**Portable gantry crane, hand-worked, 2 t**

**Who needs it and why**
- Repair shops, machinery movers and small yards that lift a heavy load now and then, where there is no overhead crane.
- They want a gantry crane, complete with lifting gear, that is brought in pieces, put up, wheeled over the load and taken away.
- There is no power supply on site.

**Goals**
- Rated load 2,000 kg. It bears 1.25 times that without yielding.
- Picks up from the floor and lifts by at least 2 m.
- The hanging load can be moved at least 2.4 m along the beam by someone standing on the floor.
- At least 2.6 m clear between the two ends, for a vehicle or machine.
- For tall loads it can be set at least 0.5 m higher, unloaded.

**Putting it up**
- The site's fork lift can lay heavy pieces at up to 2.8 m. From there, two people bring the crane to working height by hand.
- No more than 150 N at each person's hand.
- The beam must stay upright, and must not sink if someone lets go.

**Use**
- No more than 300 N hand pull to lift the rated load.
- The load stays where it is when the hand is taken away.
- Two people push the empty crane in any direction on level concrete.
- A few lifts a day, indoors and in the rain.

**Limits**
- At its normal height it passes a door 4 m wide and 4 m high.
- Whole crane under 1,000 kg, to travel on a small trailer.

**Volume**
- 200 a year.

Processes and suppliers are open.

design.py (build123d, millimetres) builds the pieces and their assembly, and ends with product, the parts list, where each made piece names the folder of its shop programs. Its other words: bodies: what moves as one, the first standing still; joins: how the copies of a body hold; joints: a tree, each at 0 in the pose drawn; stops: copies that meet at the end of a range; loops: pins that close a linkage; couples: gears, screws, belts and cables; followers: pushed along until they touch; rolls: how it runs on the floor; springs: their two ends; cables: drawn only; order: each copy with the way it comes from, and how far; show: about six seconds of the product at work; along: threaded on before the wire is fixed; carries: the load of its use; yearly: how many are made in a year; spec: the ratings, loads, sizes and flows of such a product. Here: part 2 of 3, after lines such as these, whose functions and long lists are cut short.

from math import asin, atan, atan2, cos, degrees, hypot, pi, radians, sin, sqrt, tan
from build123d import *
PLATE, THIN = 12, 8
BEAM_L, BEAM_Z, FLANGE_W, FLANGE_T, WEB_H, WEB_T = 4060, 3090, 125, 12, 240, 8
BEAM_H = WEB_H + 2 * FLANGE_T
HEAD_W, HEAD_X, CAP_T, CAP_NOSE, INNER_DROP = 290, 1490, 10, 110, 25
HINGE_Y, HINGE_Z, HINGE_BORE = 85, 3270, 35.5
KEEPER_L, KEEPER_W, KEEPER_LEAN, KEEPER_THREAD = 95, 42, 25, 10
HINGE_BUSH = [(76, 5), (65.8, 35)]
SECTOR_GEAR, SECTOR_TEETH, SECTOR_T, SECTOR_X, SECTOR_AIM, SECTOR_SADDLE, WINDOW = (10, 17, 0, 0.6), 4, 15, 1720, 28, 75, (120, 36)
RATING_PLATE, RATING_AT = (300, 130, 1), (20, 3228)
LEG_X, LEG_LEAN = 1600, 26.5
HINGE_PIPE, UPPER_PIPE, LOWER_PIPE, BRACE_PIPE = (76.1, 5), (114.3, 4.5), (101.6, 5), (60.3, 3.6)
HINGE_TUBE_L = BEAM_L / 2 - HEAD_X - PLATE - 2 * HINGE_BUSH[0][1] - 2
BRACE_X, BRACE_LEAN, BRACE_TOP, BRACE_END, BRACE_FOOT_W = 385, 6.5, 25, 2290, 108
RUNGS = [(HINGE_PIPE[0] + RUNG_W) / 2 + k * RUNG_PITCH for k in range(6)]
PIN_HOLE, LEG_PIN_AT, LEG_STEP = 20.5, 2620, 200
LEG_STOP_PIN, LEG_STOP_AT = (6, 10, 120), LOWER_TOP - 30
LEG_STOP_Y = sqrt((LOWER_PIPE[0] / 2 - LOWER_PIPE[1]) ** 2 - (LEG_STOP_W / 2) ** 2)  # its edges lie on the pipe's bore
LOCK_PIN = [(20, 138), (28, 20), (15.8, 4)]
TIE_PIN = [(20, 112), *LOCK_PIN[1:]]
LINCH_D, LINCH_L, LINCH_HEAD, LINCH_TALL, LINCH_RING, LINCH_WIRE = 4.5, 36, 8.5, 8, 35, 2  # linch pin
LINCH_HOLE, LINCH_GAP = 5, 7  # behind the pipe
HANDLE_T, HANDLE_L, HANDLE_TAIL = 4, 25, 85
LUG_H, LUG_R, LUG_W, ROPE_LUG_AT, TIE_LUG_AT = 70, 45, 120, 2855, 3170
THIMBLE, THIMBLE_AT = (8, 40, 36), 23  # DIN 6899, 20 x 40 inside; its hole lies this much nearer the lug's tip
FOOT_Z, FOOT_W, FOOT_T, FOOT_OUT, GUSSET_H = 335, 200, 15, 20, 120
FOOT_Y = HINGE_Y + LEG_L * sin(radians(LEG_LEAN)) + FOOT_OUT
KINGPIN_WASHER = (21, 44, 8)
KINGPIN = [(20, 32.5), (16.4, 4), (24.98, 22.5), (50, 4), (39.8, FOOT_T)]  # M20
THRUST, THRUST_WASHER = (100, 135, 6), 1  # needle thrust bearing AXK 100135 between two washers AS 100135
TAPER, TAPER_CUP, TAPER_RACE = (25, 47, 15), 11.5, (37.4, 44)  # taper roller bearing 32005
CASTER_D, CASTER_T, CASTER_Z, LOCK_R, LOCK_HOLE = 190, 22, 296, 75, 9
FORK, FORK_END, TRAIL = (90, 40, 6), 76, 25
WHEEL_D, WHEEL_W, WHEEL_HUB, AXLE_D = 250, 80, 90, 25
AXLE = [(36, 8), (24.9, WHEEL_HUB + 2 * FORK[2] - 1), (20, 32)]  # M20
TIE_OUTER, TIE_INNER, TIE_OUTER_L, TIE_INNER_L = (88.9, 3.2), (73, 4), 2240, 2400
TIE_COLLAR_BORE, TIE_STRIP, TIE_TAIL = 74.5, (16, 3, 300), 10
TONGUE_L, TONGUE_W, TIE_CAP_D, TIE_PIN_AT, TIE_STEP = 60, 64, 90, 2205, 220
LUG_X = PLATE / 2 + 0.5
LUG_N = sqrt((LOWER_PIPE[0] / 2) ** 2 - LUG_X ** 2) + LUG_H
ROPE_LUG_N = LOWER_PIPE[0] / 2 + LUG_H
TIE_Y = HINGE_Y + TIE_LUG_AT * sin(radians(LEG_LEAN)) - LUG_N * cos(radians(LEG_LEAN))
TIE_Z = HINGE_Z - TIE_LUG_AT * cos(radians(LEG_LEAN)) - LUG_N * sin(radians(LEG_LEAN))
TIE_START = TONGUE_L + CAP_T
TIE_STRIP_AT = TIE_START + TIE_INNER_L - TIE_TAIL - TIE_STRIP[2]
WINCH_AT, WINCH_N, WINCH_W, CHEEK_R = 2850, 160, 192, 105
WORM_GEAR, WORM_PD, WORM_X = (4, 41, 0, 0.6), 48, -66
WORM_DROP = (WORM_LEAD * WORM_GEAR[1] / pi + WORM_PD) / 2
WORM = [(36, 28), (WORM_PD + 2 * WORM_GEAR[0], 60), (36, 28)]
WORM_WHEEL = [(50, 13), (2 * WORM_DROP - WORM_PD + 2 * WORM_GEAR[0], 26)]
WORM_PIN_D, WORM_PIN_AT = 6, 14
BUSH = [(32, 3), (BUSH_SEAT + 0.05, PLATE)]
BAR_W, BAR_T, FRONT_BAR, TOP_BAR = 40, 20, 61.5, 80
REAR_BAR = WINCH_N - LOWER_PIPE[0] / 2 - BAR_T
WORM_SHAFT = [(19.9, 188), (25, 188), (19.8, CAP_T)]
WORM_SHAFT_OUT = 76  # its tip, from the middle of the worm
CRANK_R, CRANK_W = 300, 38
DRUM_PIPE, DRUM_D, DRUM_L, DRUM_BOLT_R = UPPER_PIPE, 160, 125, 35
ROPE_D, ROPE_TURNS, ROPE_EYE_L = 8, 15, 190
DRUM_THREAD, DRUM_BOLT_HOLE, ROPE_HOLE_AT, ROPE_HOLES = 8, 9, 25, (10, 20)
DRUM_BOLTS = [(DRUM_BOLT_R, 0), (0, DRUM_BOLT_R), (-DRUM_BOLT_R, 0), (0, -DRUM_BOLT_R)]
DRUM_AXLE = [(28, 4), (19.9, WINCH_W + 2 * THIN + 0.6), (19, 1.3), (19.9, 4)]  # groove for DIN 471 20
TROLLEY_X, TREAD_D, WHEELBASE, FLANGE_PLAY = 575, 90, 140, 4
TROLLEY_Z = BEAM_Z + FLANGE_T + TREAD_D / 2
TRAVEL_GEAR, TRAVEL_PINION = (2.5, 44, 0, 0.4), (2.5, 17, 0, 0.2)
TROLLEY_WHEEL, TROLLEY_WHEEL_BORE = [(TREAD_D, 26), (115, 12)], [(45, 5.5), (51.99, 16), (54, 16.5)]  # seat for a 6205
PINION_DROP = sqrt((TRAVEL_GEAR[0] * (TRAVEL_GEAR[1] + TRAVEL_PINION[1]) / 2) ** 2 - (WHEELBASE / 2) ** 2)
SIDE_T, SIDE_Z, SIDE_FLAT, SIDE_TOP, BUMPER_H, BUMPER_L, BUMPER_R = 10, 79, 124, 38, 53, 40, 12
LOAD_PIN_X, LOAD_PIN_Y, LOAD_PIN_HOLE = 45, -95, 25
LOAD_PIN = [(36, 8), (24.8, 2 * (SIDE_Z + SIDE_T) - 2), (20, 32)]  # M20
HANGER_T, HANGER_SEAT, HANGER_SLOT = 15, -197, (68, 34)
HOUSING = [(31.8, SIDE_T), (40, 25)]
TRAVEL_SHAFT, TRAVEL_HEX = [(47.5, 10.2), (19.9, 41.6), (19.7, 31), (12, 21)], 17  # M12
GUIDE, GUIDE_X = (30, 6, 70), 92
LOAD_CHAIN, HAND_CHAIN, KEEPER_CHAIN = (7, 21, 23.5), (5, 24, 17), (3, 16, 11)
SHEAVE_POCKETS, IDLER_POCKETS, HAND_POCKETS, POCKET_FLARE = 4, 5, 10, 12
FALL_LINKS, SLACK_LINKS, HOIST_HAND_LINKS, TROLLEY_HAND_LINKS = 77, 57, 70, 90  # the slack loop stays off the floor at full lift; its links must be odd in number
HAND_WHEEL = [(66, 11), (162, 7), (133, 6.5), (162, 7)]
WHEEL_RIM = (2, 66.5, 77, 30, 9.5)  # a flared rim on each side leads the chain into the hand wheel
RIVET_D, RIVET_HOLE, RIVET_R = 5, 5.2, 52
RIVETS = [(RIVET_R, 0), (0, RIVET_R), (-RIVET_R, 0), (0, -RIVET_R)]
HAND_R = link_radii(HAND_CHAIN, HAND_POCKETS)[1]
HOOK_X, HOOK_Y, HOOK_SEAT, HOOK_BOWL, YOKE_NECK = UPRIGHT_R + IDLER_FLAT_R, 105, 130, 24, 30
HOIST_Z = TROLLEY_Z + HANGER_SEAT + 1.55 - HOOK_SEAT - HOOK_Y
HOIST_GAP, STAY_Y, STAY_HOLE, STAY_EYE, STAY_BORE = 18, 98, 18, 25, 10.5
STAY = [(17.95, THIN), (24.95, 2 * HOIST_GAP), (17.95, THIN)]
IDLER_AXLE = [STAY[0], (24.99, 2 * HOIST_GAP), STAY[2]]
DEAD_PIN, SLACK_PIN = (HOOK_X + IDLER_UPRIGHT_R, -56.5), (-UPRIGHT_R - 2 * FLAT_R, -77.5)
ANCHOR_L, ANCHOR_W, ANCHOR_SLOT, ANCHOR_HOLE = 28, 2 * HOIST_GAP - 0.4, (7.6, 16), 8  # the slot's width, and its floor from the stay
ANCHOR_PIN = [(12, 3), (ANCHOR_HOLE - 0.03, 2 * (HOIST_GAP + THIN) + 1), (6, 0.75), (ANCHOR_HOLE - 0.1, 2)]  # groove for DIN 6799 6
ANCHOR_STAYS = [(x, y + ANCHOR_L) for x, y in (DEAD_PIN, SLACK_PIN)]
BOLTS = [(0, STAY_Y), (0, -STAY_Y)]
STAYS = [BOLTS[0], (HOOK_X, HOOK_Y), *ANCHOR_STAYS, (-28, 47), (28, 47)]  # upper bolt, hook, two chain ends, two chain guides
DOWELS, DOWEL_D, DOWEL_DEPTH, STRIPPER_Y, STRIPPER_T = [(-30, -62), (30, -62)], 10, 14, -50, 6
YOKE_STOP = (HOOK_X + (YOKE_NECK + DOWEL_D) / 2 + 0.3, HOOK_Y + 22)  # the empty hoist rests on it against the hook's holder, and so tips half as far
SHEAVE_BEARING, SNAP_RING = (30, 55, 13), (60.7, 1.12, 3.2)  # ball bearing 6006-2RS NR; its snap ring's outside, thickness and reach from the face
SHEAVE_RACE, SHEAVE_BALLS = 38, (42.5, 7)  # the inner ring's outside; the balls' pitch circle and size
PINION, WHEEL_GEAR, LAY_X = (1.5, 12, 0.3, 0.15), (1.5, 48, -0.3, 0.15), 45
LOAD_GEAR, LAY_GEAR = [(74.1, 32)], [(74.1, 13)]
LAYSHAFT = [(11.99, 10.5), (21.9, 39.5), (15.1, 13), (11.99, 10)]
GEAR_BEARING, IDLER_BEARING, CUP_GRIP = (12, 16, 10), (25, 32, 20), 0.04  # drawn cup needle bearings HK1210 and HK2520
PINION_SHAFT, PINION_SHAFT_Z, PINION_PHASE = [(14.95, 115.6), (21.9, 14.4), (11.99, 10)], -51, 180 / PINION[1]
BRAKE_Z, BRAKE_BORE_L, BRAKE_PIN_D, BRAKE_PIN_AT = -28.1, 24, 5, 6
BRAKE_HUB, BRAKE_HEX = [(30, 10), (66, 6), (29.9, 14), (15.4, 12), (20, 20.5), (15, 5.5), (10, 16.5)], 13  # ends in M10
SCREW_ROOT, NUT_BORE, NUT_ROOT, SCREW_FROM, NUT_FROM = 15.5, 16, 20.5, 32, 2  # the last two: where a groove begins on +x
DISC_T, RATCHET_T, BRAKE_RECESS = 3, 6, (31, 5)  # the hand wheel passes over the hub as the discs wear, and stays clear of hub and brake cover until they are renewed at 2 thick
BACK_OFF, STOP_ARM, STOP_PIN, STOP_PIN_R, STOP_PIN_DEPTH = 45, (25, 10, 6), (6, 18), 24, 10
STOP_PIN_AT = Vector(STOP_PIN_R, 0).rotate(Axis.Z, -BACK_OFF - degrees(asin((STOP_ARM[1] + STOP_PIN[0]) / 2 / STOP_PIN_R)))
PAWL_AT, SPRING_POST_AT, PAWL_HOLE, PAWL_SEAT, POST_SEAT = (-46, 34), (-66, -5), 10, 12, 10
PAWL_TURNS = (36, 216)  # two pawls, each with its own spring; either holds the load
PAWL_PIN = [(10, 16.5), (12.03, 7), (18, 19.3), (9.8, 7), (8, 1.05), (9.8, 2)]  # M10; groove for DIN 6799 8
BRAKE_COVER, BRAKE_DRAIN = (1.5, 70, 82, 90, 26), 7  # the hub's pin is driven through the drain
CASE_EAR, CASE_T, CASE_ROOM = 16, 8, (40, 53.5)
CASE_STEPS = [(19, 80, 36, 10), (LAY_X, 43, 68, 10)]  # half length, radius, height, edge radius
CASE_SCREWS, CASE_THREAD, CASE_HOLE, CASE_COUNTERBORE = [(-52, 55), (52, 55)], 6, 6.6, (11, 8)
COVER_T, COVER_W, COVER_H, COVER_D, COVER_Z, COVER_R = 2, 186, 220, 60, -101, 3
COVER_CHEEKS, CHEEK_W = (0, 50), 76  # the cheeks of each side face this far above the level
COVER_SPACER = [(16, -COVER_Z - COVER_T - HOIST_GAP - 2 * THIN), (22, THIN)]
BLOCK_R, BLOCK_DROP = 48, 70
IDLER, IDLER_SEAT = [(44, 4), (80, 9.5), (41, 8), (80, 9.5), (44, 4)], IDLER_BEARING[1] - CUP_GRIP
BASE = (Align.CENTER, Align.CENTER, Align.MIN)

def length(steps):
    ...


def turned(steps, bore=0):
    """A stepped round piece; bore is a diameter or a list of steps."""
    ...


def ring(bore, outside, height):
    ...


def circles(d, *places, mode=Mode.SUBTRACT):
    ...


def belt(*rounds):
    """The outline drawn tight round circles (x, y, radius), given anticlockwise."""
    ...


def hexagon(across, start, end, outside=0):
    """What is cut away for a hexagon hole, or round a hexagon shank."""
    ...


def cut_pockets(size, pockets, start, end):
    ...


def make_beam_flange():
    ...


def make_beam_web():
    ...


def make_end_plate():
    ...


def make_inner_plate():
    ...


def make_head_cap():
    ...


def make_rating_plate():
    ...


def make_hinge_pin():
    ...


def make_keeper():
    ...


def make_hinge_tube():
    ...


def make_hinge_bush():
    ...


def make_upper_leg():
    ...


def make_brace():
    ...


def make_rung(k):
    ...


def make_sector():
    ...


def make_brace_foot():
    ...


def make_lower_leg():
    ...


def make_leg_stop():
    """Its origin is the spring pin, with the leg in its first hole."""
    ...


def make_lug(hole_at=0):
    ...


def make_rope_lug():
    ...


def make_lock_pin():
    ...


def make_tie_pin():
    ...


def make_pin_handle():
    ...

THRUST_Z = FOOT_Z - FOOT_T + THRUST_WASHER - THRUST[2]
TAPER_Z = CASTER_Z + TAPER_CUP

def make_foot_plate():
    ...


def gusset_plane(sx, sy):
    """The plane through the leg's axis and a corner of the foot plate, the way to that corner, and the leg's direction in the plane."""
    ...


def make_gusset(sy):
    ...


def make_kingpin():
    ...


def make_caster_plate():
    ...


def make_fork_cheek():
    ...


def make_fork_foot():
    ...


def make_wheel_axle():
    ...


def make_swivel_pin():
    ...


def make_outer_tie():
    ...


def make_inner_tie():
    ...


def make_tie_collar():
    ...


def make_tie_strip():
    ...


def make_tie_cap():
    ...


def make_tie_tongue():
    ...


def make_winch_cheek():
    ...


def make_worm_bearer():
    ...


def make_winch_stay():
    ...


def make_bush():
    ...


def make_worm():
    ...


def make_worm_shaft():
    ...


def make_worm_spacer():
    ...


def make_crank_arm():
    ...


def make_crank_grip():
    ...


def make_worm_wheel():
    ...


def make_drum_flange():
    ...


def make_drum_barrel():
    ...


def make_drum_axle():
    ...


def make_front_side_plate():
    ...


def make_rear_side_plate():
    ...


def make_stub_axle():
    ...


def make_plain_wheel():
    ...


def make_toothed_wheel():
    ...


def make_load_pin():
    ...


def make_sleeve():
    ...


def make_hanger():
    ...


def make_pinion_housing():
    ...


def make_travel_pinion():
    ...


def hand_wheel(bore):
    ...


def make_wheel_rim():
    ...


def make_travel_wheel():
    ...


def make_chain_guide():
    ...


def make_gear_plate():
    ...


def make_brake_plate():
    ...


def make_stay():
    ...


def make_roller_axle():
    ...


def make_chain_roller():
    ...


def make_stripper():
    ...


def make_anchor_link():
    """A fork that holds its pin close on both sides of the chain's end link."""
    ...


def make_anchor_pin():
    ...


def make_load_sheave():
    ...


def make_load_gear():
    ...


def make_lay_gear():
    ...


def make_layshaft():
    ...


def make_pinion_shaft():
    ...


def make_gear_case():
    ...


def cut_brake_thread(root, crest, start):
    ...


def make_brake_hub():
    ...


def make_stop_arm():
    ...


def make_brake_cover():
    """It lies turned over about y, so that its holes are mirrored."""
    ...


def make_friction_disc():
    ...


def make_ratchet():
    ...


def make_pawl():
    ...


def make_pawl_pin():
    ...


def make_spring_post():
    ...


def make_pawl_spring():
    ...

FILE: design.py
def make_hoist_wheel():
    with BuildPart() as wheel:
        add(hand_wheel([BRAKE_RECESS, (NUT_BORE, length(HAND_WHEEL) - BRAKE_RECESS[1])]))
        cut_brake_thread(NUT_ROOT, NUT_BORE - 1, NUT_FROM)
        with Locations(STOP_PIN_AT + Vector(0, 0, length(HAND_WHEEL))):
            Hole((STOP_PIN[0] - 0.02) / 2, STOP_PIN_DEPTH + 2)
    return wheel.part

def make_cover_spacer():
    return turned(COVER_SPACER, STAY_BORE)


def cover_outline(reach):
    """The wheel cover in the flat, with its four cheeks out to reach."""
    side, end = COVER_W / 2 - 8, CHEEK_W / 2
    cheeks = [Vector(at).rotate(Axis.Z, a) for a in COVER_CHEEKS for at in ((side, -end), (reach, -end), (reach, end), (side, end))]
    half = [Vector(18, -COVER_H / 2), *cheeks, Vector(14, COVER_H / 2)]
    with BuildSketch() as outline:
        Polygon(*half, *[(-p.X, p.Y) for p in half[::-1]], align=None)
        circles(STAY_BORE, *BOLTS)
        circles(30, (0, 0))
    return outline.sketch


def make_wheel_cover():
    with BuildPart() as cover:
        for a in COVER_CHEEKS:
            with BuildSketch(Plane.XZ.rotated((0, 0, a))):
                with BuildLine():
                    bend = JernArc((COVER_W / 2 - COVER_R, COVER_T / 2), (1, 0), COVER_R + COVER_T / 2, 90)
                    Line(bend @ 1, bend @ 1 + Vector(0, COVER_D))
                trace(line_width=COVER_T)
            extrude(amount=CHEEK_W / 2, both=True)
        mirror(about=Plane.YZ)
        extrude(cover_outline(COVER_W / 2 - COVER_R), COVER_T, dir=(0, 0, 1))
    return cover.part


def make_block_cheek():
    with BuildPart() as cheek:
        with BuildSketch():
            add(belt((0, 0, BLOCK_R), (0, -BLOCK_DROP, 22)))
            circles(STAY_HOLE, (0, 0), (0, -BLOCK_DROP))
        extrude(amount=THIN)
    return cheek.part


def make_idler():
    with BuildPart() as idler:
        add(turned(IDLER, IDLER_SEAT))
        cut_pockets(LOAD_CHAIN, IDLER_POCKETS, length(IDLER[:1]), length(IDLER[:4]))
    return idler.part


def make_idler_axle():
    return turned(IDLER_AXLE, STAY_BORE)


# Bought parts

HEX = {10: (16, 6.4, 8.4, 11.4), 12: (18, 7.5, 10.8, 14.4), 20: (30, 12.5, 18, 24)}  # across flats, head, nut, lock nut


def make_bolt(d, long):
    with BuildPart() as bolt:
        add(hexagon(HEX[d][0], 0, HEX[d][1]))
        Cylinder(d / 2, long, align=BASE, rotation=(180, 0, 0))
    return bolt.part


def make_cap_screw(d, long):
    with BuildPart() as screw:
        Cylinder(0.8125 * d, d, align=BASE)
        Cylinder(d / 2, long, align=BASE, rotation=(180, 0, 0))
        add(hexagon(0.75 * d, d / 2, d), mode=Mode.SUBTRACT)
    return screw.part


def make_lock_nut(d):
    with BuildPart() as nut:
        add(hexagon(HEX[d][0], 0, HEX[d][2]))
        Cylinder(0.45 * HEX[d][0], HEX[d][3], align=BASE)
        Hole(d / 2)
    return nut.part


def make_dowel(d, long):
    with BuildPart() as pin:
        Cylinder(d / 2, long, align=BASE)
    return pin.part


def make_rivet(d, grip):
    with BuildPart() as rivet:
        with BuildSketch(Plane.XZ):
            with BuildLine():
                shank = Polyline((0.875 * d, 0), (d / 2, 0), (d / 2, -grip), (0.875 * d, -grip))
                TangentArc((0, 0.6 * d), shank @ 0, tangent=(1, 0))
                TangentArc((0, -grip - 0.6 * d), shank @ 1, tangent=(1, 0))
                Line((0, 0.6 * d), (0, -grip - 0.6 * d))
            make_face()
        revolve(axis=Axis.Z)
    return rivet.part


def make_needle_bearing(bore, outside, wide):
    return ring(bore + 0.03, outside, wide)


def ball_track(mode):
    with Locations((0, 0, SHEAVE_BEARING[2] / 2)):
        Torus(SHEAVE_BALLS[0] / 2, SHEAVE_BALLS[1] / 2, mode=mode)


def make_sheave_inner_ring():
    with BuildPart() as race:
        add(ring(SHEAVE_BEARING[0], SHEAVE_RACE, SHEAVE_BEARING[2]))
        ball_track(Mode.SUBTRACT)
    return race.part


def make_sheave_outer_ring():
    outside, thickness, reach = SNAP_RING
    with BuildPart() as race:
        add(ring(SHEAVE_RACE, *SHEAVE_BEARING[1:]))
        add(Pos(0, 0, reach - thickness) * ring(SHEAVE_RACE, outside, thickness))
        ball_track(Mode.ADD)
    return race.part


def make_taper_ring(*back):
    """One ring of the taper roller bearing: its raceway, and the (radius, z) of its other corners."""
    with BuildPart() as race:
        with BuildSketch(Plane.XZ):
            Polygon((TAPER_RACE[0] / 2, 0), (TAPER_RACE[1] / 2, TAPER_CUP), *back, align=None)
        revolve(axis=Axis.Z)
    return race.part


def make_linch_pin():
    with BuildPart() as pin:
        Cylinder(LINCH_HEAD / 2, LINCH_TALL, align=BASE)
        fillet(pin.edges().filter_by(GeomType.CIRCLE).sort_by(Axis.Z)[-1], 0.25 * LINCH_HEAD)
        Cylinder(LINCH_D / 2, LINCH_L, align=BASE, rotation=(180, 0, 0))
        chamfer(pin.edges().filter_by(GeomType.CIRCLE).sort_by(Axis.Z)[0], 0.6 * LINCH_D, 0.25 * LINCH_D)
        with Locations(Plane.YZ * Pos(0, LINCH_TALL / 2)):
            Hole(LINCH_WIRE / 2 + 0.15)
    return pin.part


def make_linch_ring():
    """Its two ends turn in the pin's head, and its spring holds it against the side of the pin."""
    r, out = (LINCH_RING - LINCH_WIRE) / 2, (LINCH_HEAD + LINCH_WIRE) / 2
    reach = r + sqrt(r * r - out * out)
    with BuildPart() as hoop:
        with BuildLine(Plane.XZ) as wire:
            Line((0.5, 0), (out, 0))
            ThreePointArc((out, 0), (0, -reach), (-out, 0))
            Line((-out, 0), (-0.5, 0))
            fillet([v for v in wire.vertices() if abs(v.X) > 1], 1.5 * LINCH_WIRE)
        with BuildSketch(Plane.YZ.offset(0.5)):
            Circle(LINCH_WIRE / 2)
        sweep(path=wire.wire())
    return Pos(0, 0, LINCH_TALL / 2) * Rot(degrees(asin((LINCH_D + LINCH_WIRE + 0.1) / 2 / reach)), 0, 0) * hoop.part


def make_circlip(groove, lug, back, gap):
    with BuildPart() as clip:
        with BuildSketch():
            circles(groove + 1.6 * back, (0, 0.2 * back), mode=Mode.ADD)
            Rectangle(gap + 8, groove, align=(Align.CENTER, Align.MAX))
            Circle(groove / 2 + lug, mode=Mode.INTERSECT)
            circles(groove, (0, 0))
            Rectangle(gap, groove, align=(Align.CENTER, Align.MAX), mode=Mode.SUBTRACT)
            circles(2, *[(s * (gap / 2 + 2), 2.3 - groove / 2 - lug) for s in (-1, 1)])
        extrude(amount=1.2)
    return clip.part


def make_e_clip(groove, outside, thickness):
    with BuildPart() as clip:
        add(ring(groove, outside, thickness))
        Box(outside, 0.82 * groove, 3 * thickness, align=(Align.MIN, Align.CENTER, Align.CENTER), mode=Mode.SUBTRACT)
    return clip.part


def make_wheel():
    with BuildPart() as wheel:
        Cylinder(WHEEL_D / 2, WHEEL_W)
        fillet(wheel.edges().filter_by(GeomType.CIRCLE), 24)
        with Locations((0, 0, WHEEL_W / 2), (0, 0, -WHEEL_W / 2)):
            Torus(62, 24, mode=Mode.SUBTRACT)
        Hole(17)
    return wheel.part


def make_hook_yoke():
    with BuildPart() as yoke:
        Cylinder(22, 2 * HOIST_GAP - 1)
        Cylinder(YOKE_NECK / 2, 46, align=BASE, rotation=(90, 0, 0))
        Hole(STAY_EYE / 2)
        with Locations((0, -24, 0)):
            Cylinder(12, 10, align=BASE, rotation=(90, 0, 0), mode=Mode.SUBTRACT)
            Cylinder(9, 22, align=BASE, rotation=(90, 0, 0), mode=Mode.SUBTRACT)
    return yoke.part

def make_hook():
    """A forged 2 t shank hook: (angle round the bowl, depth, width) from its neck to its point."""
    centre = Vector(0, HOOK_BOWL - HOOK_SEAT)
    bowl = [(150, 28, 21), (180, 31, 22), (210, 32, 22), (240, 31, 22), (270, 30, 22), (300, 28, 21), (330, 24, 19), (360, 18, 15)]
    sections = [(Vector(0, -50), 180, 22, 22), (Vector(-5, -62), 150, 23, 21), (Vector(-18, -74), 135, 25, 21)]
    sections += [(centre + Vector(HOOK_BOWL + deep / 2, 0).rotate(Axis.Z, a), a, deep, wide) for a, deep, wide in bowl]
    sections += [(centre + Vector(35, 14), 350, 13, 11), (centre + Vector(40, 28), 340, 7, 7)]
    with BuildPart() as hook:
        for at, a, deep, wide in sections:
            with BuildSketch(Plane(at, Vector(1, 0).rotate(Axis.Z, a), Vector(0, 1).rotate(Axis.Z, a))):
                Ellipse(deep / 2, wide / 2 - 0.1)
        loft()
        add(Rot(90, 0, 0) * Pos(0, 0, 24.2) * turned([(23.6, 9.8), (17.8, 12.5), (26, 4.5)]))  # shank and collar
    return hook.part


def make_link(d, pitch, width):
    end, r = (pitch + d) / 2, (width - d) / 2
    with BuildPart() as link:
        with BuildLine() as middle:
            half = [(end, 0), (end, 0.45 * r), (end - 0.55 * r, r), (0.55 * r - end, r), (-end, 0.45 * r), (-end, 0)]
            Polyline(*half[1:-1], *[(x, -y) for x, y in half[-2:0:-1]], close=True)
        with BuildSketch(Plane(middle.line @ 0, (0, 0, 1), middle.line % 0)):
            RegularPolygon(d / 2, 6)
        sweep(path=middle.wire(), transition=Transition.RIGHT)
    return link.part


def lay_chain(size, start, heading, runs):
    """The places of a chain's links in the xy plane, from an upright link at start; runs are (links, turn after each)."""
    at, links = Vector(start), []
    for turn in (turn for count, turn in runs for _ in range(count)):
        flat = len(links) % 2
        step = Vector(size[1] + (size[0] if flat else -size[0]), 0).rotate(Axis.Z, heading)
        links.append(Pos(at + step / 2) * Rot(0, 0, heading) * Rot(90 * flat, 0, 0))
        at, heading = at + step, heading + turn
    return links


def fold(width, size):
    """Three joints that turn a hanging chain back, so that its strands lie width apart."""
    a = degrees(asin(width / (2 * size[1])))
    return [(1, a), (1, (180 if a > 0 else -180) - 2 * a), (1, a)]


def make_chain(size, links):
    link = make_link(*size).solid()
    return Part([place * link for place in links])


def make_hand_chain(drop):
    runs = [(HAND_POCKETS, 180 / HAND_POCKETS), (drop, 0)] * 2
    return make_chain(HAND_CHAIN, lay_chain(HAND_CHAIN, (HAND_R, (HAND_CHAIN[0] - HAND_CHAIN[1]) / 2), 90, runs))


# The load chain runs from its dead end down round the idler, up over the sheave, and in a slack loop back to the hoist
TWO_FALLS = [(FALL_LINKS - 3, 0), (IDLER_POCKETS, -180 / IDLER_POCKETS), (FALL_LINKS, 0)]
SLACK_LOOP = [(SHEAVE_POCKETS, 180 / SHEAVE_POCKETS), (SLACK_LINKS, 0), (SHEAVE_POCKETS, -180 / SHEAVE_POCKETS), (SLACK_LINKS - 3, 0)]
FALL_COUNT = sum(count for count, _ in TWO_FALLS)
LOAD_LINKS = lay_chain(LOAD_CHAIN, (DEAD_PIN[0], DEAD_PIN[1] + (ANCHOR_HOLE - LOAD_CHAIN[0]) / 2), -90, TWO_FALLS + SLACK_LOOP)
LEG_PIN_LINKS = lay_chain(KEEPER_CHAIN, (1.5, 0), 0, [(11, 0), *fold(-16.74, KEEPER_CHAIN), (15, 0)])
TIE_PIN_LINKS = lay_chain(KEEPER_CHAIN, (1.5, 0), 0, [(2, 0), (3, -30), (10, 0), *fold(-17.29, KEEPER_CHAIN), (9, 0)])
TIE_PIN_LINKS.append(TIE_PIN_LINKS[-1] * Pos(6.5, 0) * Rot(0, 0, 13.7) * Pos(0, 4) * Rot(0, 90, 0))  # the last link is welded along the pipe


def make_rope_coil():
    with BuildPart() as coil:
        with BuildSketch(Plane.XZ):
            with Locations(((DRUM_PIPE[0] + ROPE_D) / 2, DRUM_L / 2)):
                with GridLocations(0, ROPE_D - 0.2, 1, ROPE_TURNS):
                    Circle(ROPE_D / 2)
        revolve(axis=Axis.Z)
    return coil.part


def make_rope_eye():
    end = THIMBLE[0] + THIMBLE[1]
    with BuildPart() as eye:
        add(Pos(end / 2, 0) * make_link(*THIMBLE))
        with BuildSketch(Plane.YZ.offset(end - 1)):
            SlotOverall(2 * ROPE_D, ROPE_D - 0.4)
        extrude(amount=ROPE_EYE_L - end + 1)
        with Locations(((end + ROPE_EYE_L) / 2, 0, 0)):
            with GridLocations(6 * ROPE_D, 0, 3, 1):  # wire rope grips
                Box(16, 12, 32)
                with Locations(*[Pos(0, 0, z) * Rot(90, 0, 0) for z in (-10, 10)]):
                    Cylinder(5, 36)
    return eye.part


# Where things stand

YZ, XZ, FLIP = Plane.YZ.location, Plane.XZ.location, Rot(0, 180, 0)
CORNERS = [(e, s) for e in (-1, 1) for s in (-1, 1)]  # left front, left rear, right front, right rear
HEADS = [Rot(0, 0, 180), Location()]
SIDES = [Pos(e * LEG_X, 0) * Rot(0, 0, 90 - 90 * s) for e, s in CORNERS]
LEGS = [side * Pos(0, HINGE_Y, HINGE_Z) * Rot(LEG_LEAN, 0, 0) for side in SIDES]
BRACED = [leg * Rot(0, 0, 90 - 90 * e * s) for leg, (e, s) in zip(LEGS, CORNERS)]
FEET = [side * Pos(0, FOOT_Y) for side in SIDES]
AXLES = [foot * Pos(0, TRAIL, WHEEL_D / 2) * YZ for foot in FEET]
TIES = [side * Pos(0, TIE_Y, TIE_Z) * Rot(90, 0, 0) for side in SIDES]
HINGES = [Plane((e * (BEAM_L / 2 + PLATE + THIN), s * HINGE_Y, HINGE_Z), (0, -s * tan(radians(KEEPER_LEAN)), -1), (-e, 0, 0)).location for e, s in CORNERS]
PINS = [leg * Pos(0, UPPER_PIPE[0] / 2, -LEG_PIN_AT) * Plane.ZX.location for leg in LEGS]
PINS += [tie * Pos(0, TIE_OUTER[0] / 2, TIE_PIN_AT) * Plane.ZX.location * Rot(0, 0, 180) for tie in TIES[1::2]]
LINCHES = [pin * Pos(0, LOCK_PIN[0][0] / 2, -through[0] - LINCH_GAP) * Rot(-90, 0, 0) for pin, through in zip(PINS, [UPPER_PIPE] * 4 + [TIE_OUTER] * 2)]
LEG_STOPS = [leg * Pos(0, 0, -LEG_STOP_AT) * XZ for leg in LEGS]
SECTORS = [leg * Pos(e * s * (SECTOR_X - LEG_X), 0) * YZ * Rot(0, 0, 180 - SECTOR_AIM - s * 90 / SECTOR_GEAR[1]) for leg, (e, s) in zip(LEGS, CORNERS)]  # half a pitch apart
FORKS = [Pos(s * WHEEL_HUB / 2, TRAIL) * Rot(0, 0, -90 * s) for s in (-1, 1)]
WINCHES = [leg * Pos(0, -WINCH_N, -WINCH_AT) for leg in LEGS[1::2]]
DRUMS = [winch * YZ for winch in WINCHES]
WORMS = [winch * Pos(WORM_X, 0, -WORM_DROP) * Rot(-90, 0, 0) for winch in WINCHES]
ROPE_EYES = [leg * Pos(0, -ROPE_LUG_N - THIMBLE_AT, -ROPE_LUG_AT) * Rot(-LEG_LEAN, 0, 0) * Rot(0, 0, -90) * Pos(5, 0) for leg in LEGS[::2]]
TROLLEY = Pos(TROLLEY_X, 0, TROLLEY_Z) * XZ
BACK = TROLLEY * FLIP
RUNNERS = [side * Pos(x, 0) for side in (TROLLEY, BACK) for x in (-WHEELBASE / 2, WHEELBASE / 2)]
DRIVE = BACK * Pos(0, -PINION_DROP)
HOIST = Pos(TROLLEY_X - HOOK_X, 0, HOIST_Z) * XZ
LAYS = [HOIST * Pos(x, 0) * Rot(0, 0, PINION_PHASE) for x in (-LAY_X, LAY_X)]
INPUT = HOIST * Rot(0, 0, PINION_PHASE)
PAWLS = [HOIST * Rot(0, 0, a) for a in PAWL_TURNS]
BLOCK = HOIST * Pos(HOOK_X, -FALL_LINKS * LOAD_CHAIN[1])
HOOKS = [HOIST * Pos(HOOK_X, HOOK_Y) * Rot(0, 0, 180), BLOCK * Pos(0, -BLOCK_DROP)]

TREAD_Z = (FLANGE_W + FLANGE_PLAY) / 2 - TROLLEY_WHEEL[0][1]
PINION_Z = (FLANGE_W + FLANGE_PLAY) / 2 + 1
TRAVEL_WHEEL_Z = PINION_Z + length(TRAVEL_SHAFT[:2])
DISC_Z = BRAKE_Z - length(BRAKE_HUB[:2]) - DISC_T
RATCHET_Z = DISC_Z - RATCHET_T
HOIST_WHEEL_Z = RATCHET_Z - DISC_T
GROOVE_Z = length(HAND_WHEEL[:2]) + HAND_WHEEL[2][1] / 2
CASE_Z = HOIST_GAP + THIN
SHEAVE_BEARING_Z = HOIST_GAP - SNAP_RING[2]
LAY_Z = CASE_Z - GEAR_BEARING[2]
PAWL_PIN_Z = length(PAWL_PIN[:2]) - CASE_Z - BRAKE_COVER[0]
SPRING_AT = Pos(SPRING_POST_AT[0], PAWL_AT[1] - 4, RATCHET_Z + RATCHET_T / 2)
HUB, HAND_WHEELS = HOIST * Pos(0, 0, BRAKE_Z) * FLIP, [DRIVE * Pos(0, 0, TRAVEL_WHEEL_Z), HOIST * Pos(0, 0, HOIST_WHEEL_Z) * FLIP]
STOP_ARM_Z = length(BRAKE_HUB[:5])
DRUM_Z = WORM_X + WORM_WHEEL[1][1] / 2
ANCHORS = [HOIST * Pos(*at, -CASE_Z - ANCHOR_PIN[0][1]) for at in (DEAD_PIN, SLACK_PIN)]  # each pin passes through an end link of the load chain
CRANK_Z = length(WORM_SHAFT[:2]) - WORM_SHAFT_OUT
HANDLE_Z = LOCK_PIN[1][1]
PIN_CHAINS = [pin * Pos(-HANDLE_TAIL, 0, HANDLE_Z + HANDLE_T / 2) * Rot(0, 0, 180 if k < 4 else -90) * XZ for k, pin in enumerate(PINS)]


def copies(piece, frames, *places):
    return [frame * place * piece for frame in frames for place in places or [Location()]]


def up(z, flip=False):
    return Pos(0, 0, z) * Rot(0, 180 * flip, 0)


def meshed(x):
    """Turns a toothed wheel at x into mesh with the travel pinion."""
    a = degrees(atan2(PINION_DROP, x))
    return Rot(0, 0, a + 180 + 180 / TRAVEL_GEAR[1] + a * TRAVEL_PINION[1] / TRAVEL_GEAR[1])


if __name__ == "__main__":
    assembly = Compound(children=[
        *copies(make_beam_flange(), [Pos(-BEAM_L / 2, 0, BEAM_Z + z) * YZ for z in (FLANGE_T / 2, BEAM_H - FLANGE_T / 2)]),  # Beam flange
        Pos(0, WEB_T / 2, BEAM_Z + BEAM_H / 2) * XZ * make_beam_web(),  # Beam web
        *copies(make_end_plate(), HEADS, Pos(BEAM_L / 2, 0, BEAM_Z) * YZ),  # End plate
        *copies(make_inner_plate(), HEADS, *[Pos(HEAD_X, 0, BEAM_Z) * YZ * up(PLATE * flip, flip) for flip in (0, 1)]),  # Inner plate
        *copies(make_head_cap(), HEADS, Pos(HEAD_X, 0, BEAM_Z + BEAM_H)),  # Head cap
        Pos(RATING_AT[0], -WEB_T / 2, RATING_AT[1]) * XZ * make_rating_plate(),  # Rating plate
        *copies(make_hinge_pin(), HINGES),  # Hinge pin
        *copies(make_keeper(), HINGES),  # Keeper
        *copies(make_bolt(KEEPER_THREAD, 20), HINGES, Pos(KEEPER_L, 0) * FLIP),  # Keeper screw
        *copies(make_hinge_tube(), HINGES, up(THIN + PLATE + 1 + HINGE_BUSH[0][1])),  # Hinge tube
        *copies(make_hinge_bush(), HINGES, up(THIN + PLATE + 1), up(THIN + PLATE + 1 + HINGE_TUBE_L + 2 * HINGE_BUSH[0][1], True)),  # Hinge bush
        *copies(make_upper_leg(), LEGS),  # Upper leg
        *copies(make_brace(), BRACED, Pos(BRACE_X, 0) * Rot(0, BRACE_LEAN, 0)),  # Brace
        *copies(make_rung(0), BRACED, Pos(UPPER_PIPE[0] / 2, 0, -RUNGS[0]) * Rot(0, 90, 0)),  # Rung A
        *copies(make_rung(1), BRACED, Pos(UPPER_PIPE[0] / 2, 0, -RUNGS[1]) * Rot(0, 90, 0)),  # Rung B
        *copies(make_rung(2), BRACED, Pos(UPPER_PIPE[0] / 2, 0, -RUNGS[2]) * Rot(0, 90, 0)),  # Rung C
        *copies(make_rung(3), BRACED, Pos(UPPER_PIPE[0] / 2, 0, -RUNGS[3]) * Rot(0, 90, 0)),  # Rung D
        *copies(make_rung(4), BRACED, Pos(UPPER_PIPE[0] / 2, 0, -RUNGS[4]) * Rot(0, 90, 0)),  # Rung E
        *copies(make_rung(5), BRACED, Pos(UPPER_PIPE[0] / 2, 0, -RUNGS[5]) * Rot(0, 90, 0)),  # Rung F
        *copies(make_brace_foot(), BRACED, up(-BRACE_END - THIN)),  # Brace foot
        *copies(make_sector(), SECTORS, up(-SECTOR_T / 2)),  # Sector
        *copies(make_lower_leg(), LEGS),  # Lower leg
        *copies(make_leg_stop(), LEG_STOPS, up(-LEG_STOP_Y)),  # Leg stop
        *copies(ring(*LEG_STOP_PIN), LEG_STOPS, up(-LEG_STOP_PIN[2] / 2)),  # Leg stop pin
        *copies(make_lug(), LEGS, *[Pos(x, -LUG_N, -TIE_LUG_AT) * YZ for x in (-LUG_X - PLATE, LUG_X)]),  # Lug
        *copies(make_rope_lug(), LEGS[::2], Pos(-PLATE / 2, -ROPE_LUG_N, -ROPE_LUG_AT) * YZ),  # Rope lug
        *copies(make_lock_pin(), PINS[:4], up(-LOCK_PIN[0][1])),  # Lock pin
        *copies(make_tie_pin(), PINS[4:], up(-TIE_PIN[0][1])),  # Tie pin
        *copies(make_linch_pin(), LINCHES),  # Linch pin
        *copies(make_linch_ring(), LINCHES),  # Linch ring
        *copies(make_pin_handle(), PINS, up(HANDLE_Z)),  # Pin handle
        *copies(make_chain(KEEPER_CHAIN, LEG_PIN_LINKS[2:]), PIN_CHAINS[:4]),  # Leg pin chain
        *copies(make_chain(KEEPER_CHAIN, TIE_PIN_LINKS[2:]), PIN_CHAINS[4:]),  # Tie pin chain
        *copies(make_foot_plate(), FEET, up(FOOT_Z - FOOT_T)),  # Foot plate
        *copies(make_gusset(1), FEET, *[gusset_plane(sx, 1)[0].location * up(-THIN / 2) for sx in (-1, 1)]),  # Outer gusset
        *copies(make_gusset(-1), FEET, *[gusset_plane(sx, -1)[0].location * up(-THIN / 2) for sx in (-1, 1)]),  # Inner gusset
        *copies(make_kingpin(), FEET, up(FOOT_Z - length(KINGPIN))),  # Kingpin
        *copies(ring(*THRUST[:2], THRUST_WASHER), FEET, up(FOOT_Z - FOOT_T)),  # Thrust bearing top
        *copies(ring(*THRUST[:2], THRUST[2] - THRUST_WASHER), FEET, up(THRUST_Z)),  # Thrust bearing seat
        *copies(make_taper_ring((TAPER[1] / 2, TAPER_CUP), (TAPER[1] / 2, 0)), FEET, up(TAPER_Z, True)),  # Taper bearing cup
        *copies(make_taper_ring((TAPER_RACE[0] / 2, TAPER[2]), (TAPER[0] / 2, TAPER[2]), (TAPER[0] / 2, 0)), FEET, up(TAPER_Z, True)),  # Taper bearing cone
        *copies(make_caster_plate(), FEET, up(CASTER_Z)),  # Caster plate
        *copies(make_fork_cheek(), FEET, *FORKS),  # Fork cheek
        *copies(make_fork_foot(), FEET, *[fork * Pos(-FORK[0] / 2, FORK[1] / 2, FORK_END - FORK[2] / 2) * YZ for fork in FORKS]),  # Fork foot
        *copies(make_swivel_pin(), FEET, Pos(0, LOCK_R, FOOT_Z - 2.6) * XZ),  # Swivel pin
        *copies(make_wheel(), AXLES),  # Wheel
        *copies(ring(AXLE_D, 34, WHEEL_HUB), AXLES, up(-WHEEL_HUB / 2)),  # Wheel bearings
        *copies(make_wheel_axle(), AXLES, up(-WHEEL_HUB / 2 - FORK[2] - AXLE[0][1])),  # Wheel axle
        *copies(make_outer_tie(), TIES[1::2]),  # Outer tie
        *copies(make_inner_tie(), TIES[::2]),  # Inner tie
        *copies(make_tie_collar(), TIES[1::2], up(TIE_START + TIE_OUTER_L)),  # Tie collar
        *copies(make_tie_strip(), TIES[::2], *[Rot(0, 0, 45 + 90 * k) * Pos(0, (TIE_INNER[0] + TIE_STRIP[1]) / 2, TIE_STRIP_AT) for k in range(4)]),  # Tie strip
        *copies(make_tie_cap(), TIES, up(TONGUE_L)),  # Tie cap
        *copies(make_tie_tongue(), TIES, Rot(0, -90, 0) * up(-PLATE / 2)),  # Tie tongue
        *copies(make_bolt(20, 65), TIES, YZ * up(-LUG_X - PLATE, True)),  # Tie bolt
        *copies(make_lock_nut(20), TIES, YZ * up(LUG_X + PLATE)),  # Tie nut
        *copies(ring(*KINGPIN_WASHER), FEET, up(TAPER_Z - TAPER[2], True)),  # Kingpin washer

        *copies(make_lock_nut(20), FEET, up(TAPER_Z - TAPER[2] - KINGPIN_WASHER[2], True)),  # Kingpin nut
        *copies(ring(21, 37, 3), AXLES, up(WHEEL_HUB / 2 + FORK[2])),  # Axle washer
        *copies(make_lock_nut(20), AXLES, up(WHEEL_HUB / 2 + FORK[2] + 3)),  # Axle nut

        *copies(make_winch_cheek(), DRUMS, up(-WINCH_W / 2 - THIN), up(WINCH_W / 2)),  # Winch cheek
        *copies(make_worm_bearer(), WORMS, Pos(-WORM_X, 0, REAR_BAR), Pos(-WORM_X, 0, -FRONT_BAR - BAR_T)),  # Worm bearer
        *copies(make_winch_stay(), DRUMS, Pos(REAR_BAR + BAR_T / 2, TOP_BAR, -WINCH_W / 2) * Rot(0, 0, 90)),  # Winch stay
        *copies(make_bush(), WORMS, up(REAR_BAR - BUSH[0][1]), up(BUSH[0][1] - FRONT_BAR, True)),  # Bush
        *copies(make_bush(), DRUMS, up(1 - WINCH_W / 2), up(WINCH_W / 2 - 1, True)),  # Bush
        *copies(make_worm(), WORMS, up(-length(WORM) / 2)),  # Worm
        *copies(ring(3.6, WORM_PIN_D, 36), WORMS, up(WORM_PIN_AT - length(WORM) / 2) * YZ * up(-18)),  # Worm pin
        *copies(make_worm_spacer(), WORMS, up(length(WORM) / 2)),  # Worm spacer
        *copies(make_worm_shaft(), WORMS, up(-WORM_SHAFT_OUT)),  # Worm shaft
        *copies(make_crank_arm(), WORMS, up(CRANK_Z) * Rot(0, 0, 90)),  # Crank arm
        *copies(make_crank_grip(), WORMS, Pos(0, CRANK_R, CRANK_Z)),  # Crank grip
        *copies(make_worm_wheel(), DRUMS, up(DRUM_Z - length(WORM_WHEEL))),  # Worm wheel
        *copies(make_drum_flange(), DRUMS, up(DRUM_Z), up(DRUM_Z + CAP_T + DRUM_L)),  # Drum flange
        *copies(make_drum_barrel(), DRUMS, up(DRUM_Z + CAP_T)),  # Drum barrel
        *copies(make_cap_screw(DRUM_THREAD, 35), DRUMS, *[Pos(*at) * up(DRUM_Z - WORM_WHEEL[1][1], True) for at in DRUM_BOLTS]),  # Drum screw
        *copies(make_drum_axle(), DRUMS, up(-WINCH_W / 2 - THIN - DRUM_AXLE[0][1])),  # Drum axle
        *copies(make_circlip(19, 4, 2.6, 3.4), DRUMS, up(length(DRUM_AXLE[1:2]) - WINCH_W / 2 - THIN + 0.05)),  # Drum circlip
        *copies(make_rope_coil(), DRUMS, up(DRUM_Z + CAP_T)),  # Rope coil
        *copies(make_rope_eye(), ROPE_EYES),  # Rope eye

        TROLLEY * up(SIDE_Z) * make_front_side_plate(),  # Front side plate
        BACK * up(SIDE_Z) * make_rear_side_plate(),  # Rear side plate
        *copies(make_stub_axle(), RUNNERS, up(SIDE_Z + SIDE_T, True)),  # Stub axle
        *copies(make_plain_wheel(), RUNNERS[:2], up(TREAD_Z)),  # Plain wheel
        *copies(make_toothed_wheel(), [BACK], *[Pos(x, 0, TREAD_Z) * meshed(x) for x in (-WHEELBASE / 2, WHEELBASE / 2)]),  # Toothed wheel
        *copies(ring(25, 33.6, 15), RUNNERS, up(TREAD_Z + TROLLEY_WHEEL_BORE[0][1])),  # Runner inner ring
        *copies(ring(33.6, 52, 15), RUNNERS, up(TREAD_Z + TROLLEY_WHEEL_BORE[0][1])),  # Runner outer ring
        *copies(make_circlip(23.9, 4.4, 3, 4.2), RUNNERS, up(TREAD_Z + TROLLEY_WHEEL_BORE[0][1], True)),  # Circlip
        *copies(make_load_pin(), [BACK], *[Pos(x, LOAD_PIN_Y, -SIDE_Z - SIDE_T - LOAD_PIN[0][1]) for x in (-LOAD_PIN_X, LOAD_PIN_X)]),  # Load pin
        *copies(ring(21, 37, 3), [BACK], *[Pos(x, LOAD_PIN_Y, SIDE_Z + SIDE_T) for x in (-LOAD_PIN_X, LOAD_PIN_X)]),  # Load pin washer
        *copies(make_lock_nut(20), [BACK], *[Pos(x, LOAD_PIN_Y, SIDE_Z + SIDE_T + 3) for x in (-LOAD_PIN_X, LOAD_PIN_X)]),  # Load pin nut
        *copies(make_sleeve(), [TROLLEY, BACK], *[Pos(x, LOAD_PIN_Y, HANGER_T / 2) for x in (-LOAD_PIN_X, LOAD_PIN_X)]),  # Sleeve
        TROLLEY * up(-HANGER_T / 2) * make_hanger(),  # Hanger
        DRIVE * up(SIDE_Z) * make_pinion_housing(),  # Pinion housing
        *copies(make_bush(), [DRIVE], up(SIDE_Z - BUSH[0][1]), up(SIDE_Z + length(HOUSING) + BUSH[0][1], True)),  # Bush
        DRIVE * up(PINION_Z) * make_travel_pinion(),  # Travel pinion
        HAND_WHEELS[0] * make_travel_wheel(),  # Travel wheel
        *copies(make_wheel_rim(), HAND_WHEELS, up(HAND_WHEEL[0][1], True), up(length(HAND_WHEEL))),  # Wheel rim
        *copies(make_rivet(RIVET_D, length(HAND_WHEEL[1:]) + 2 * WHEEL_RIM[0]), HAND_WHEELS, *[Pos(*at, length(HAND_WHEEL) + WHEEL_RIM[0]) for at in RIVETS]),  # Rim rivet
        DRIVE * up(TRAVEL_WHEEL_Z + length(HAND_WHEEL)) * ring(13, 24, 2.5),  # Shaft washer
        DRIVE * up(TRAVEL_WHEEL_Z + length(HAND_WHEEL) + 2.5) * make_lock_nut(12),  # Shaft nut
        *copies(make_chain_guide(), [DRIVE], *[Pos(s * (GUIDE_X + GUIDE[1] / 2), 0, SIDE_Z + SIDE_T) * Rot(0, 0, 90) for s in (-1, 1)]),  # Chain guide
        DRIVE * up(TRAVEL_WHEEL_Z + GROOVE_Z) * make_hand_chain(TROLLEY_HAND_LINKS),  # Travel chain

        HOIST * up(HOIST_GAP) * make_gear_plate(),  # Gear plate
        HOIST * up(-CASE_Z) * make_brake_plate(),  # Brake plate
        *copies(make_stay(), [HOIST * Pos(*at) for at in STAYS] + HOOKS[1:], up(-length(STAY) / 2)),  # Stay
        HOIST * Pos(*BOLTS[1], -HOIST_GAP) * make_roller_axle(),  # Roller axle
        HOIST * Pos(*BOLTS[1], 0.5 - HOIST_GAP) * make_chain_roller(),  # Chain roller
        HOIST * Pos(*YOKE_STOP, -CASE_Z) * make_dowel(DOWEL_D, 50),  # Yoke stop
        HOIST * Pos(-STRIPPER_T / 2, STRIPPER_Y) * Rot(0, 90, 0) * make_stripper(),  # Stripper
        *copies(make_anchor_link(), [HOIST], *[Pos(*at, -ANCHOR_W / 2) for at in ANCHOR_STAYS]),  # Anchor link
        *copies(make_anchor_pin(), ANCHORS),  # Anchor pin
        *copies(make_e_clip(6, 12, 0.7), ANCHORS, up(length(ANCHOR_PIN[:2]))),  # Anchor clip
        HOIST * up(-SHEAVE_BEARING_Z - SHEAVE_BEARING[2]) * make_load_sheave(),  # Load sheave
        *copies(make_sheave_inner_ring(), [HOIST, HOIST * FLIP], up(SHEAVE_BEARING_Z)),  # Sheave inner ring
        *copies(make_sheave_outer_ring(), [HOIST, HOIST * FLIP], up(SHEAVE_BEARING_Z)),  # Sheave outer ring
        HOIST * up(CASE_Z + 3) * make_load_gear(),  # Load gear
        HOIST * up(CASE_Z + 3 + length(LOAD_GEAR) + 0.05) * make_circlip(23.9, 4.4, 3, 4.2),  # Circlip
        *copies(make_layshaft(), LAYS, up(LAY_Z)),  # Layshaft
        *copies(make_lay_gear(), LAYS, up(LAY_Z + length(LAYSHAFT[:2]))),  # Lay gear
        *copies(make_needle_bearing(*GEAR_BEARING), LAYS, up(LAY_Z)),  # Gear bearing
        *copies(make_needle_bearing(*GEAR_BEARING), [*LAYS, HOIST], up(CASE_Z + CASE_ROOM[1])),  # Gear bearing
        INPUT * up(PINION_SHAFT_Z) * make_pinion_shaft(),  # Pinion shaft
        HOIST * up(CASE_Z) * make_gear_case(),  # Gear case
        *copies(make_dowel(DOWEL_D, 20), [HOIST], *[Pos(*at, HOIST_GAP) for at in DOWELS]),  # Case dowel
        *copies(make_cap_screw(CASE_THREAD, 35), [HOIST], *[Pos(*at, CASE_Z + CASE_STEPS[0][2] - CASE_COUNTERBORE[1]) for at in CASE_SCREWS]),  # Case screw
        HOIST * up(-CASE_Z, True) * make_brake_cover(),  # Brake cover
        HUB * make_brake_hub(),  # Brake hub
        HUB * up(BRAKE_PIN_AT) * XZ * up(-14) * ring(3, BRAKE_PIN_D, 28),  # Hub pin
        *copies(make_friction_disc(), [HOIST], up(DISC_Z), up(HOIST_WHEEL_Z)),  # Friction disc
        HOIST * up(RATCHET_Z) * make_ratchet(),  # Ratchet
        *copies(make_pawl(), PAWLS, Pos(*PAWL_AT, RATCHET_Z)),  # Pawl
        *copies(make_pawl_pin(), PAWLS, Pos(*PAWL_AT) * up(PAWL_PIN_Z, True)),  # Pawl pin
        *copies(make_lock_nut(10), PAWLS, Pos(*PAWL_AT, -HOIST_GAP)),  # Pawl nut
        *copies(make_e_clip(8, 16, 1), PAWLS, Pos(*PAWL_AT) * up(PAWL_PIN_Z - length(PAWL_PIN[:4]), True)),  # Pawl clip
        *copies(make_spring_post(), PAWLS, Pos(*SPRING_POST_AT) * up(-HOIST_GAP, True)),  # Spring post
        *copies(make_pawl_spring(), PAWLS, SPRING_AT * XZ),  # Pawl spring
        HAND_WHEELS[1] * make_hoist_wheel(),  # Hoist wheel
        HAND_WHEELS[1] * Pos(STOP_PIN_AT) * up(length(HAND_WHEEL) - STOP_PIN_DEPTH) * make_dowel(*STOP_PIN),  # Stop pin
        HUB * up(STOP_ARM_Z) * make_stop_arm(),  # Stop arm
        HUB * up(STOP_ARM_Z + STOP_ARM[2]) * ring(10.5, 20, 2),  # Hub washer
        HUB * up(STOP_ARM_Z + STOP_ARM[2] + 2) * make_lock_nut(10),  # Hub nut
        HOIST * up(HOIST_WHEEL_Z - GROOVE_Z) * make_hand_chain(HOIST_HAND_LINKS),  # Hoist chain
        HOIST * up(COVER_Z) * make_wheel_cover(),  # Wheel cover
        *copies(make_cover_spacer(), [HOIST], *[Pos(*at, COVER_Z + COVER_T) for at in BOLTS]),  # Cover spacer
        *copies(make_bolt(10, 150), [HOIST], *[Pos(*at, CASE_Z + CASE_T) for at in BOLTS]),  # Hoist bolt
        *copies(make_lock_nut(10), [HOIST], *[Pos(*at) * up(COVER_Z, True) for at in BOLTS]),  # Hoist nut
        HOIST * make_chain(LOAD_CHAIN, LOAD_LINKS[FALL_COUNT:]),  # Load chain
        *copies(make_block_cheek(), [BLOCK], up(HOIST_GAP), up(-CASE_Z)),  # Block cheek
        BLOCK * up(-length(IDLER) / 2) * make_idler(),  # Idler
        BLOCK * up(-IDLER_BEARING[2] / 2) * make_needle_bearing(*IDLER_BEARING),  # Idler bearing
        BLOCK * up(-length(IDLER_AXLE) / 2) * make_idler_axle(),  # Idler axle
        *copies(ring(10.5, 30, 2.5), [BLOCK, HOOKS[1]], up(CASE_Z), up(-CASE_Z, True)),  # Block washer
        *copies(make_bolt(10, 70), [BLOCK, HOOKS[1]], up(CASE_Z + 2.5)),  # Block bolt
        *copies(make_lock_nut(10), [BLOCK, HOOKS[1]], up(-CASE_Z - 2.5, True)),  # Block nut
        *copies(make_hook_yoke(), HOOKS),  # Hook yoke
        *copies(make_hook(), [HOOKS[0] * Rot(0, -90, 0), HOOKS[1] * Rot(0, -45, 0)]),  # Hook
    ])


# The product: pieces

GREEN, ORANGE, BROWN, ROPE, ZINC, BARE, BLACK = "#3f8a5c paint", "#f0701e paint", "#6e4a3a paint", "#8a6a48 paint", "zinc steel", "steel", "blackened steel"
MILD, S355, C45, ALLOY, CASE_STEEL = "mild steel S235", "structural steel S355", "steel C45", "alloy steel 42CrMo4", "case-hardening steel 16MnCr5"
RUNG_NAMES = [f"Rung {k}" for k in "ABCDEF"]
MADE = {
    (MILD, GREEN): ["Beam flange", "Beam web", "End plate", "Inner plate", "Head cap", "Hinge tube", "Hinge bush", "Upper leg", "Brace", *RUNG_NAMES, "Brace foot",
                    "Lower leg", "Leg stop", "Lug", "Rope lug", "Pin handle", "Foot plate", "Outer gusset", "Inner gusset", "Caster plate", "Fork cheek", "Fork foot", "Swivel pin", "Outer tie", "Inner tie",
                    "Tie collar", "Tie strip", "Tie cap", "Tie tongue", "Winch cheek", "Winch stay", "Worm spacer", "Crank arm", "Crank grip", "Drum flange", "Drum barrel"],
    (S355, GREEN): ["Hinge pin", "Sector", "Lock pin", "Tie pin", "Kingpin", "Worm shaft", "Worm bearer"],
    (C45, GREEN): ["Wheel axle"],
    (ALLOY, GREEN): ["Drum axle"],
    (MILD, BROWN): ["Keeper"],
    (MILD, ORANGE): ["Front side plate", "Rear side plate", "Pinion housing", "Chain guide", "Wheel cover"],
    (S355, ORANGE): ["Stub axle", "Hanger", "Gear plate", "Brake plate"],
    (S355, "dark grey paint"): ["Block cheek"],
    ("steel DC01", ORANGE): ["Brake cover"],
    ("steel DC01", "dark grey paint"): ["Wheel rim"],
    (MILD, BLACK): ["Sleeve", "Cover spacer", "Stripper", "Roller axle", "Chain roller"],
    (C45, "#e6b070 paint"): ["Plain wheel", "Toothed wheel"],
    (C45, ZINC): ["Travel pinion", "Pawl pin", "Spring post"],
    (C45, BLACK): ["Stay", "Stop arm", "Ratchet", "Pawl", "Travel wheel"],
    (ALLOY, ZINC): ["Load pin"],
    (ALLOY, BLACK): ["Anchor link", "Anchor pin", "Brake hub"],
    (ALLOY, BARE): ["Worm"],
    (CASE_STEEL, BARE): ["Load sheave", "Load gear", "Lay gear", "Layshaft", "Pinion shaft", "Idler axle"],
    (CASE_STEEL, BLACK): ["Idler"],
    ("ductile iron", GREEN): ["Worm wheel"],
    ("ductile iron", BLACK): ["Hoist wheel"],
    ("phosphor bronze", "bronze"): ["Bush"],
    ("aluminium 6061-T6", ORANGE): ["Gear case"],
    ("aluminium 5052-H32", "black paint"): ["Rating plate"],
    ("phenolic laminate", "brown plastic"): ["Friction disc"],
    ("spring steel", BARE): ["Pawl spring"],
}
STANDARD = {
    "ISO4017 M10x20": ["Keeper screw"], "ISO4017 M20x65": ["Tie bolt"], "ISO4017 M10x150": ["Hoist bolt"], "ISO4017 M10x70": ["Block bolt"],
    "ISO4762 M8x35": ["Drum screw"], "ISO4762 M6x35": ["Case screw"], "RIVET 5x24.5": ["Rim rivet"],
    "ISO7040 M20": ["Tie nut", "Kingpin nut", "Axle nut", "Load pin nut"], "ISO7040 M12": ["Shaft nut"], "ISO7040 M10": ["Hoist nut", "Block nut", "Pawl nut", "Hub nut"],
    "ISO7089 M20": ["Axle washer", "Load pin washer"], "ISO7089 M12": ["Shaft washer"], "ISO7089 M10": ["Hub washer"], "DIN6799 8": ["Pawl clip"], "DIN6799 6": ["Anchor clip"],
    "ISO2338 10x20": ["Case dowel"], "ISO2338 10x50": ["Yoke stop"], "ISO2338 6x18": ["Stop pin"], "BEARING 6205": ["Runner inner ring", "Runner outer ring"],
}

UNITS = {
    ("polyurethane wheel 250 x 80, bore 25, ball-bearing, cast iron, 1500 kg", "cast iron", "#2c2c2e rubber"): ["Wheel", "Wheel bearings"],
    ("axial needle roller bearing AXK 100135 with two washers AS 100135, 100 x 135 x 6", "bearing steel 100Cr6", BARE): ["Thrust bearing top", "Thrust bearing seat"],
    ("taper roller bearing 32005, 25 x 47 x 15", "bearing steel 100Cr6", BARE): ["Taper bearing cup", "Taper bearing cone"],
    ("sealed ball bearing with snap ring 6006-2RS NR, 30 x 55 x 13", "bearing steel 100Cr6", BARE): ["Sheave inner ring", "Sheave outer ring"],
    ("drawn cup needle bearing HK1210, 12 x 16 x 10", "bearing steel 100Cr6", BARE): ["Gear bearing"],
    ("drawn cup needle bearing HK2520, 25 x 32 x 20", "bearing steel 100Cr6", BARE): ["Idler bearing"],
    ("linch pin 4.5 x 36 with spring ring 35, for shafts up to 20", "spring steel", ZINC): ["Linch pin", "Linch ring"],
    ("shaft circlip DIN 471 25 x 1.2, groove 23.9 x 1.3", "spring steel", BLACK): ["Circlip"],
    ("shaft circlip DIN 471 20 x 1.2, groove 19 x 1.3", "spring steel", BLACK): ["Drum circlip"],
    ("spring pin ISO 8752 10 x 120", "spring steel", GREEN): ["Leg stop pin"],
    ("spring pin ISO 8752 6 x 36", "spring steel", BLACK): ["Worm pin"],
    ("spring pin ISO 8752 5 x 28", "spring steel", BLACK): ["Hub pin"],
    ("heavy washer DIN 7349 M20, 21 x 44 x 8", "mild steel", ZINC): ["Kingpin washer"],
    ("large washer ISO 7093 M10", "mild steel", BLACK): ["Block washer"],
    ("forged shank hook in a split swivel holder, for 2 t chain hoists, eye 25, 35 wide", ALLOY, "dark grey paint"): ["Hook yoke", "Hook"],
    ("load chain EN 818-7 grade 80, 7 x 21", "alloy steel", BLACK): ["Load chain"],
    ("calibrated hand chain 5 x 24, endless, 4.8 m", "mild steel", "#8c8c8c paint"): ["Travel chain"],
    ("calibrated hand chain 5 x 24, endless, 3.8 m", "mild steel", "#8c8c8c paint"): ["Hoist chain"],
    ("link chain DIN 5685-A 3 x 16, 29 links", "mild steel", GREEN): ["Leg pin chain"],
    ("link chain DIN 5685-A 3 x 16, 28 links", "mild steel", GREEN): ["Tie pin chain"],
    ("wire rope 6 x 19, 8 mm, wound on the drum", "steel", ROPE): ["Rope coil"],
    ("wire rope eye with thimble and three EN 13411-5 grips, 8 mm", "steel", ROPE): ["Rope eye"],
}
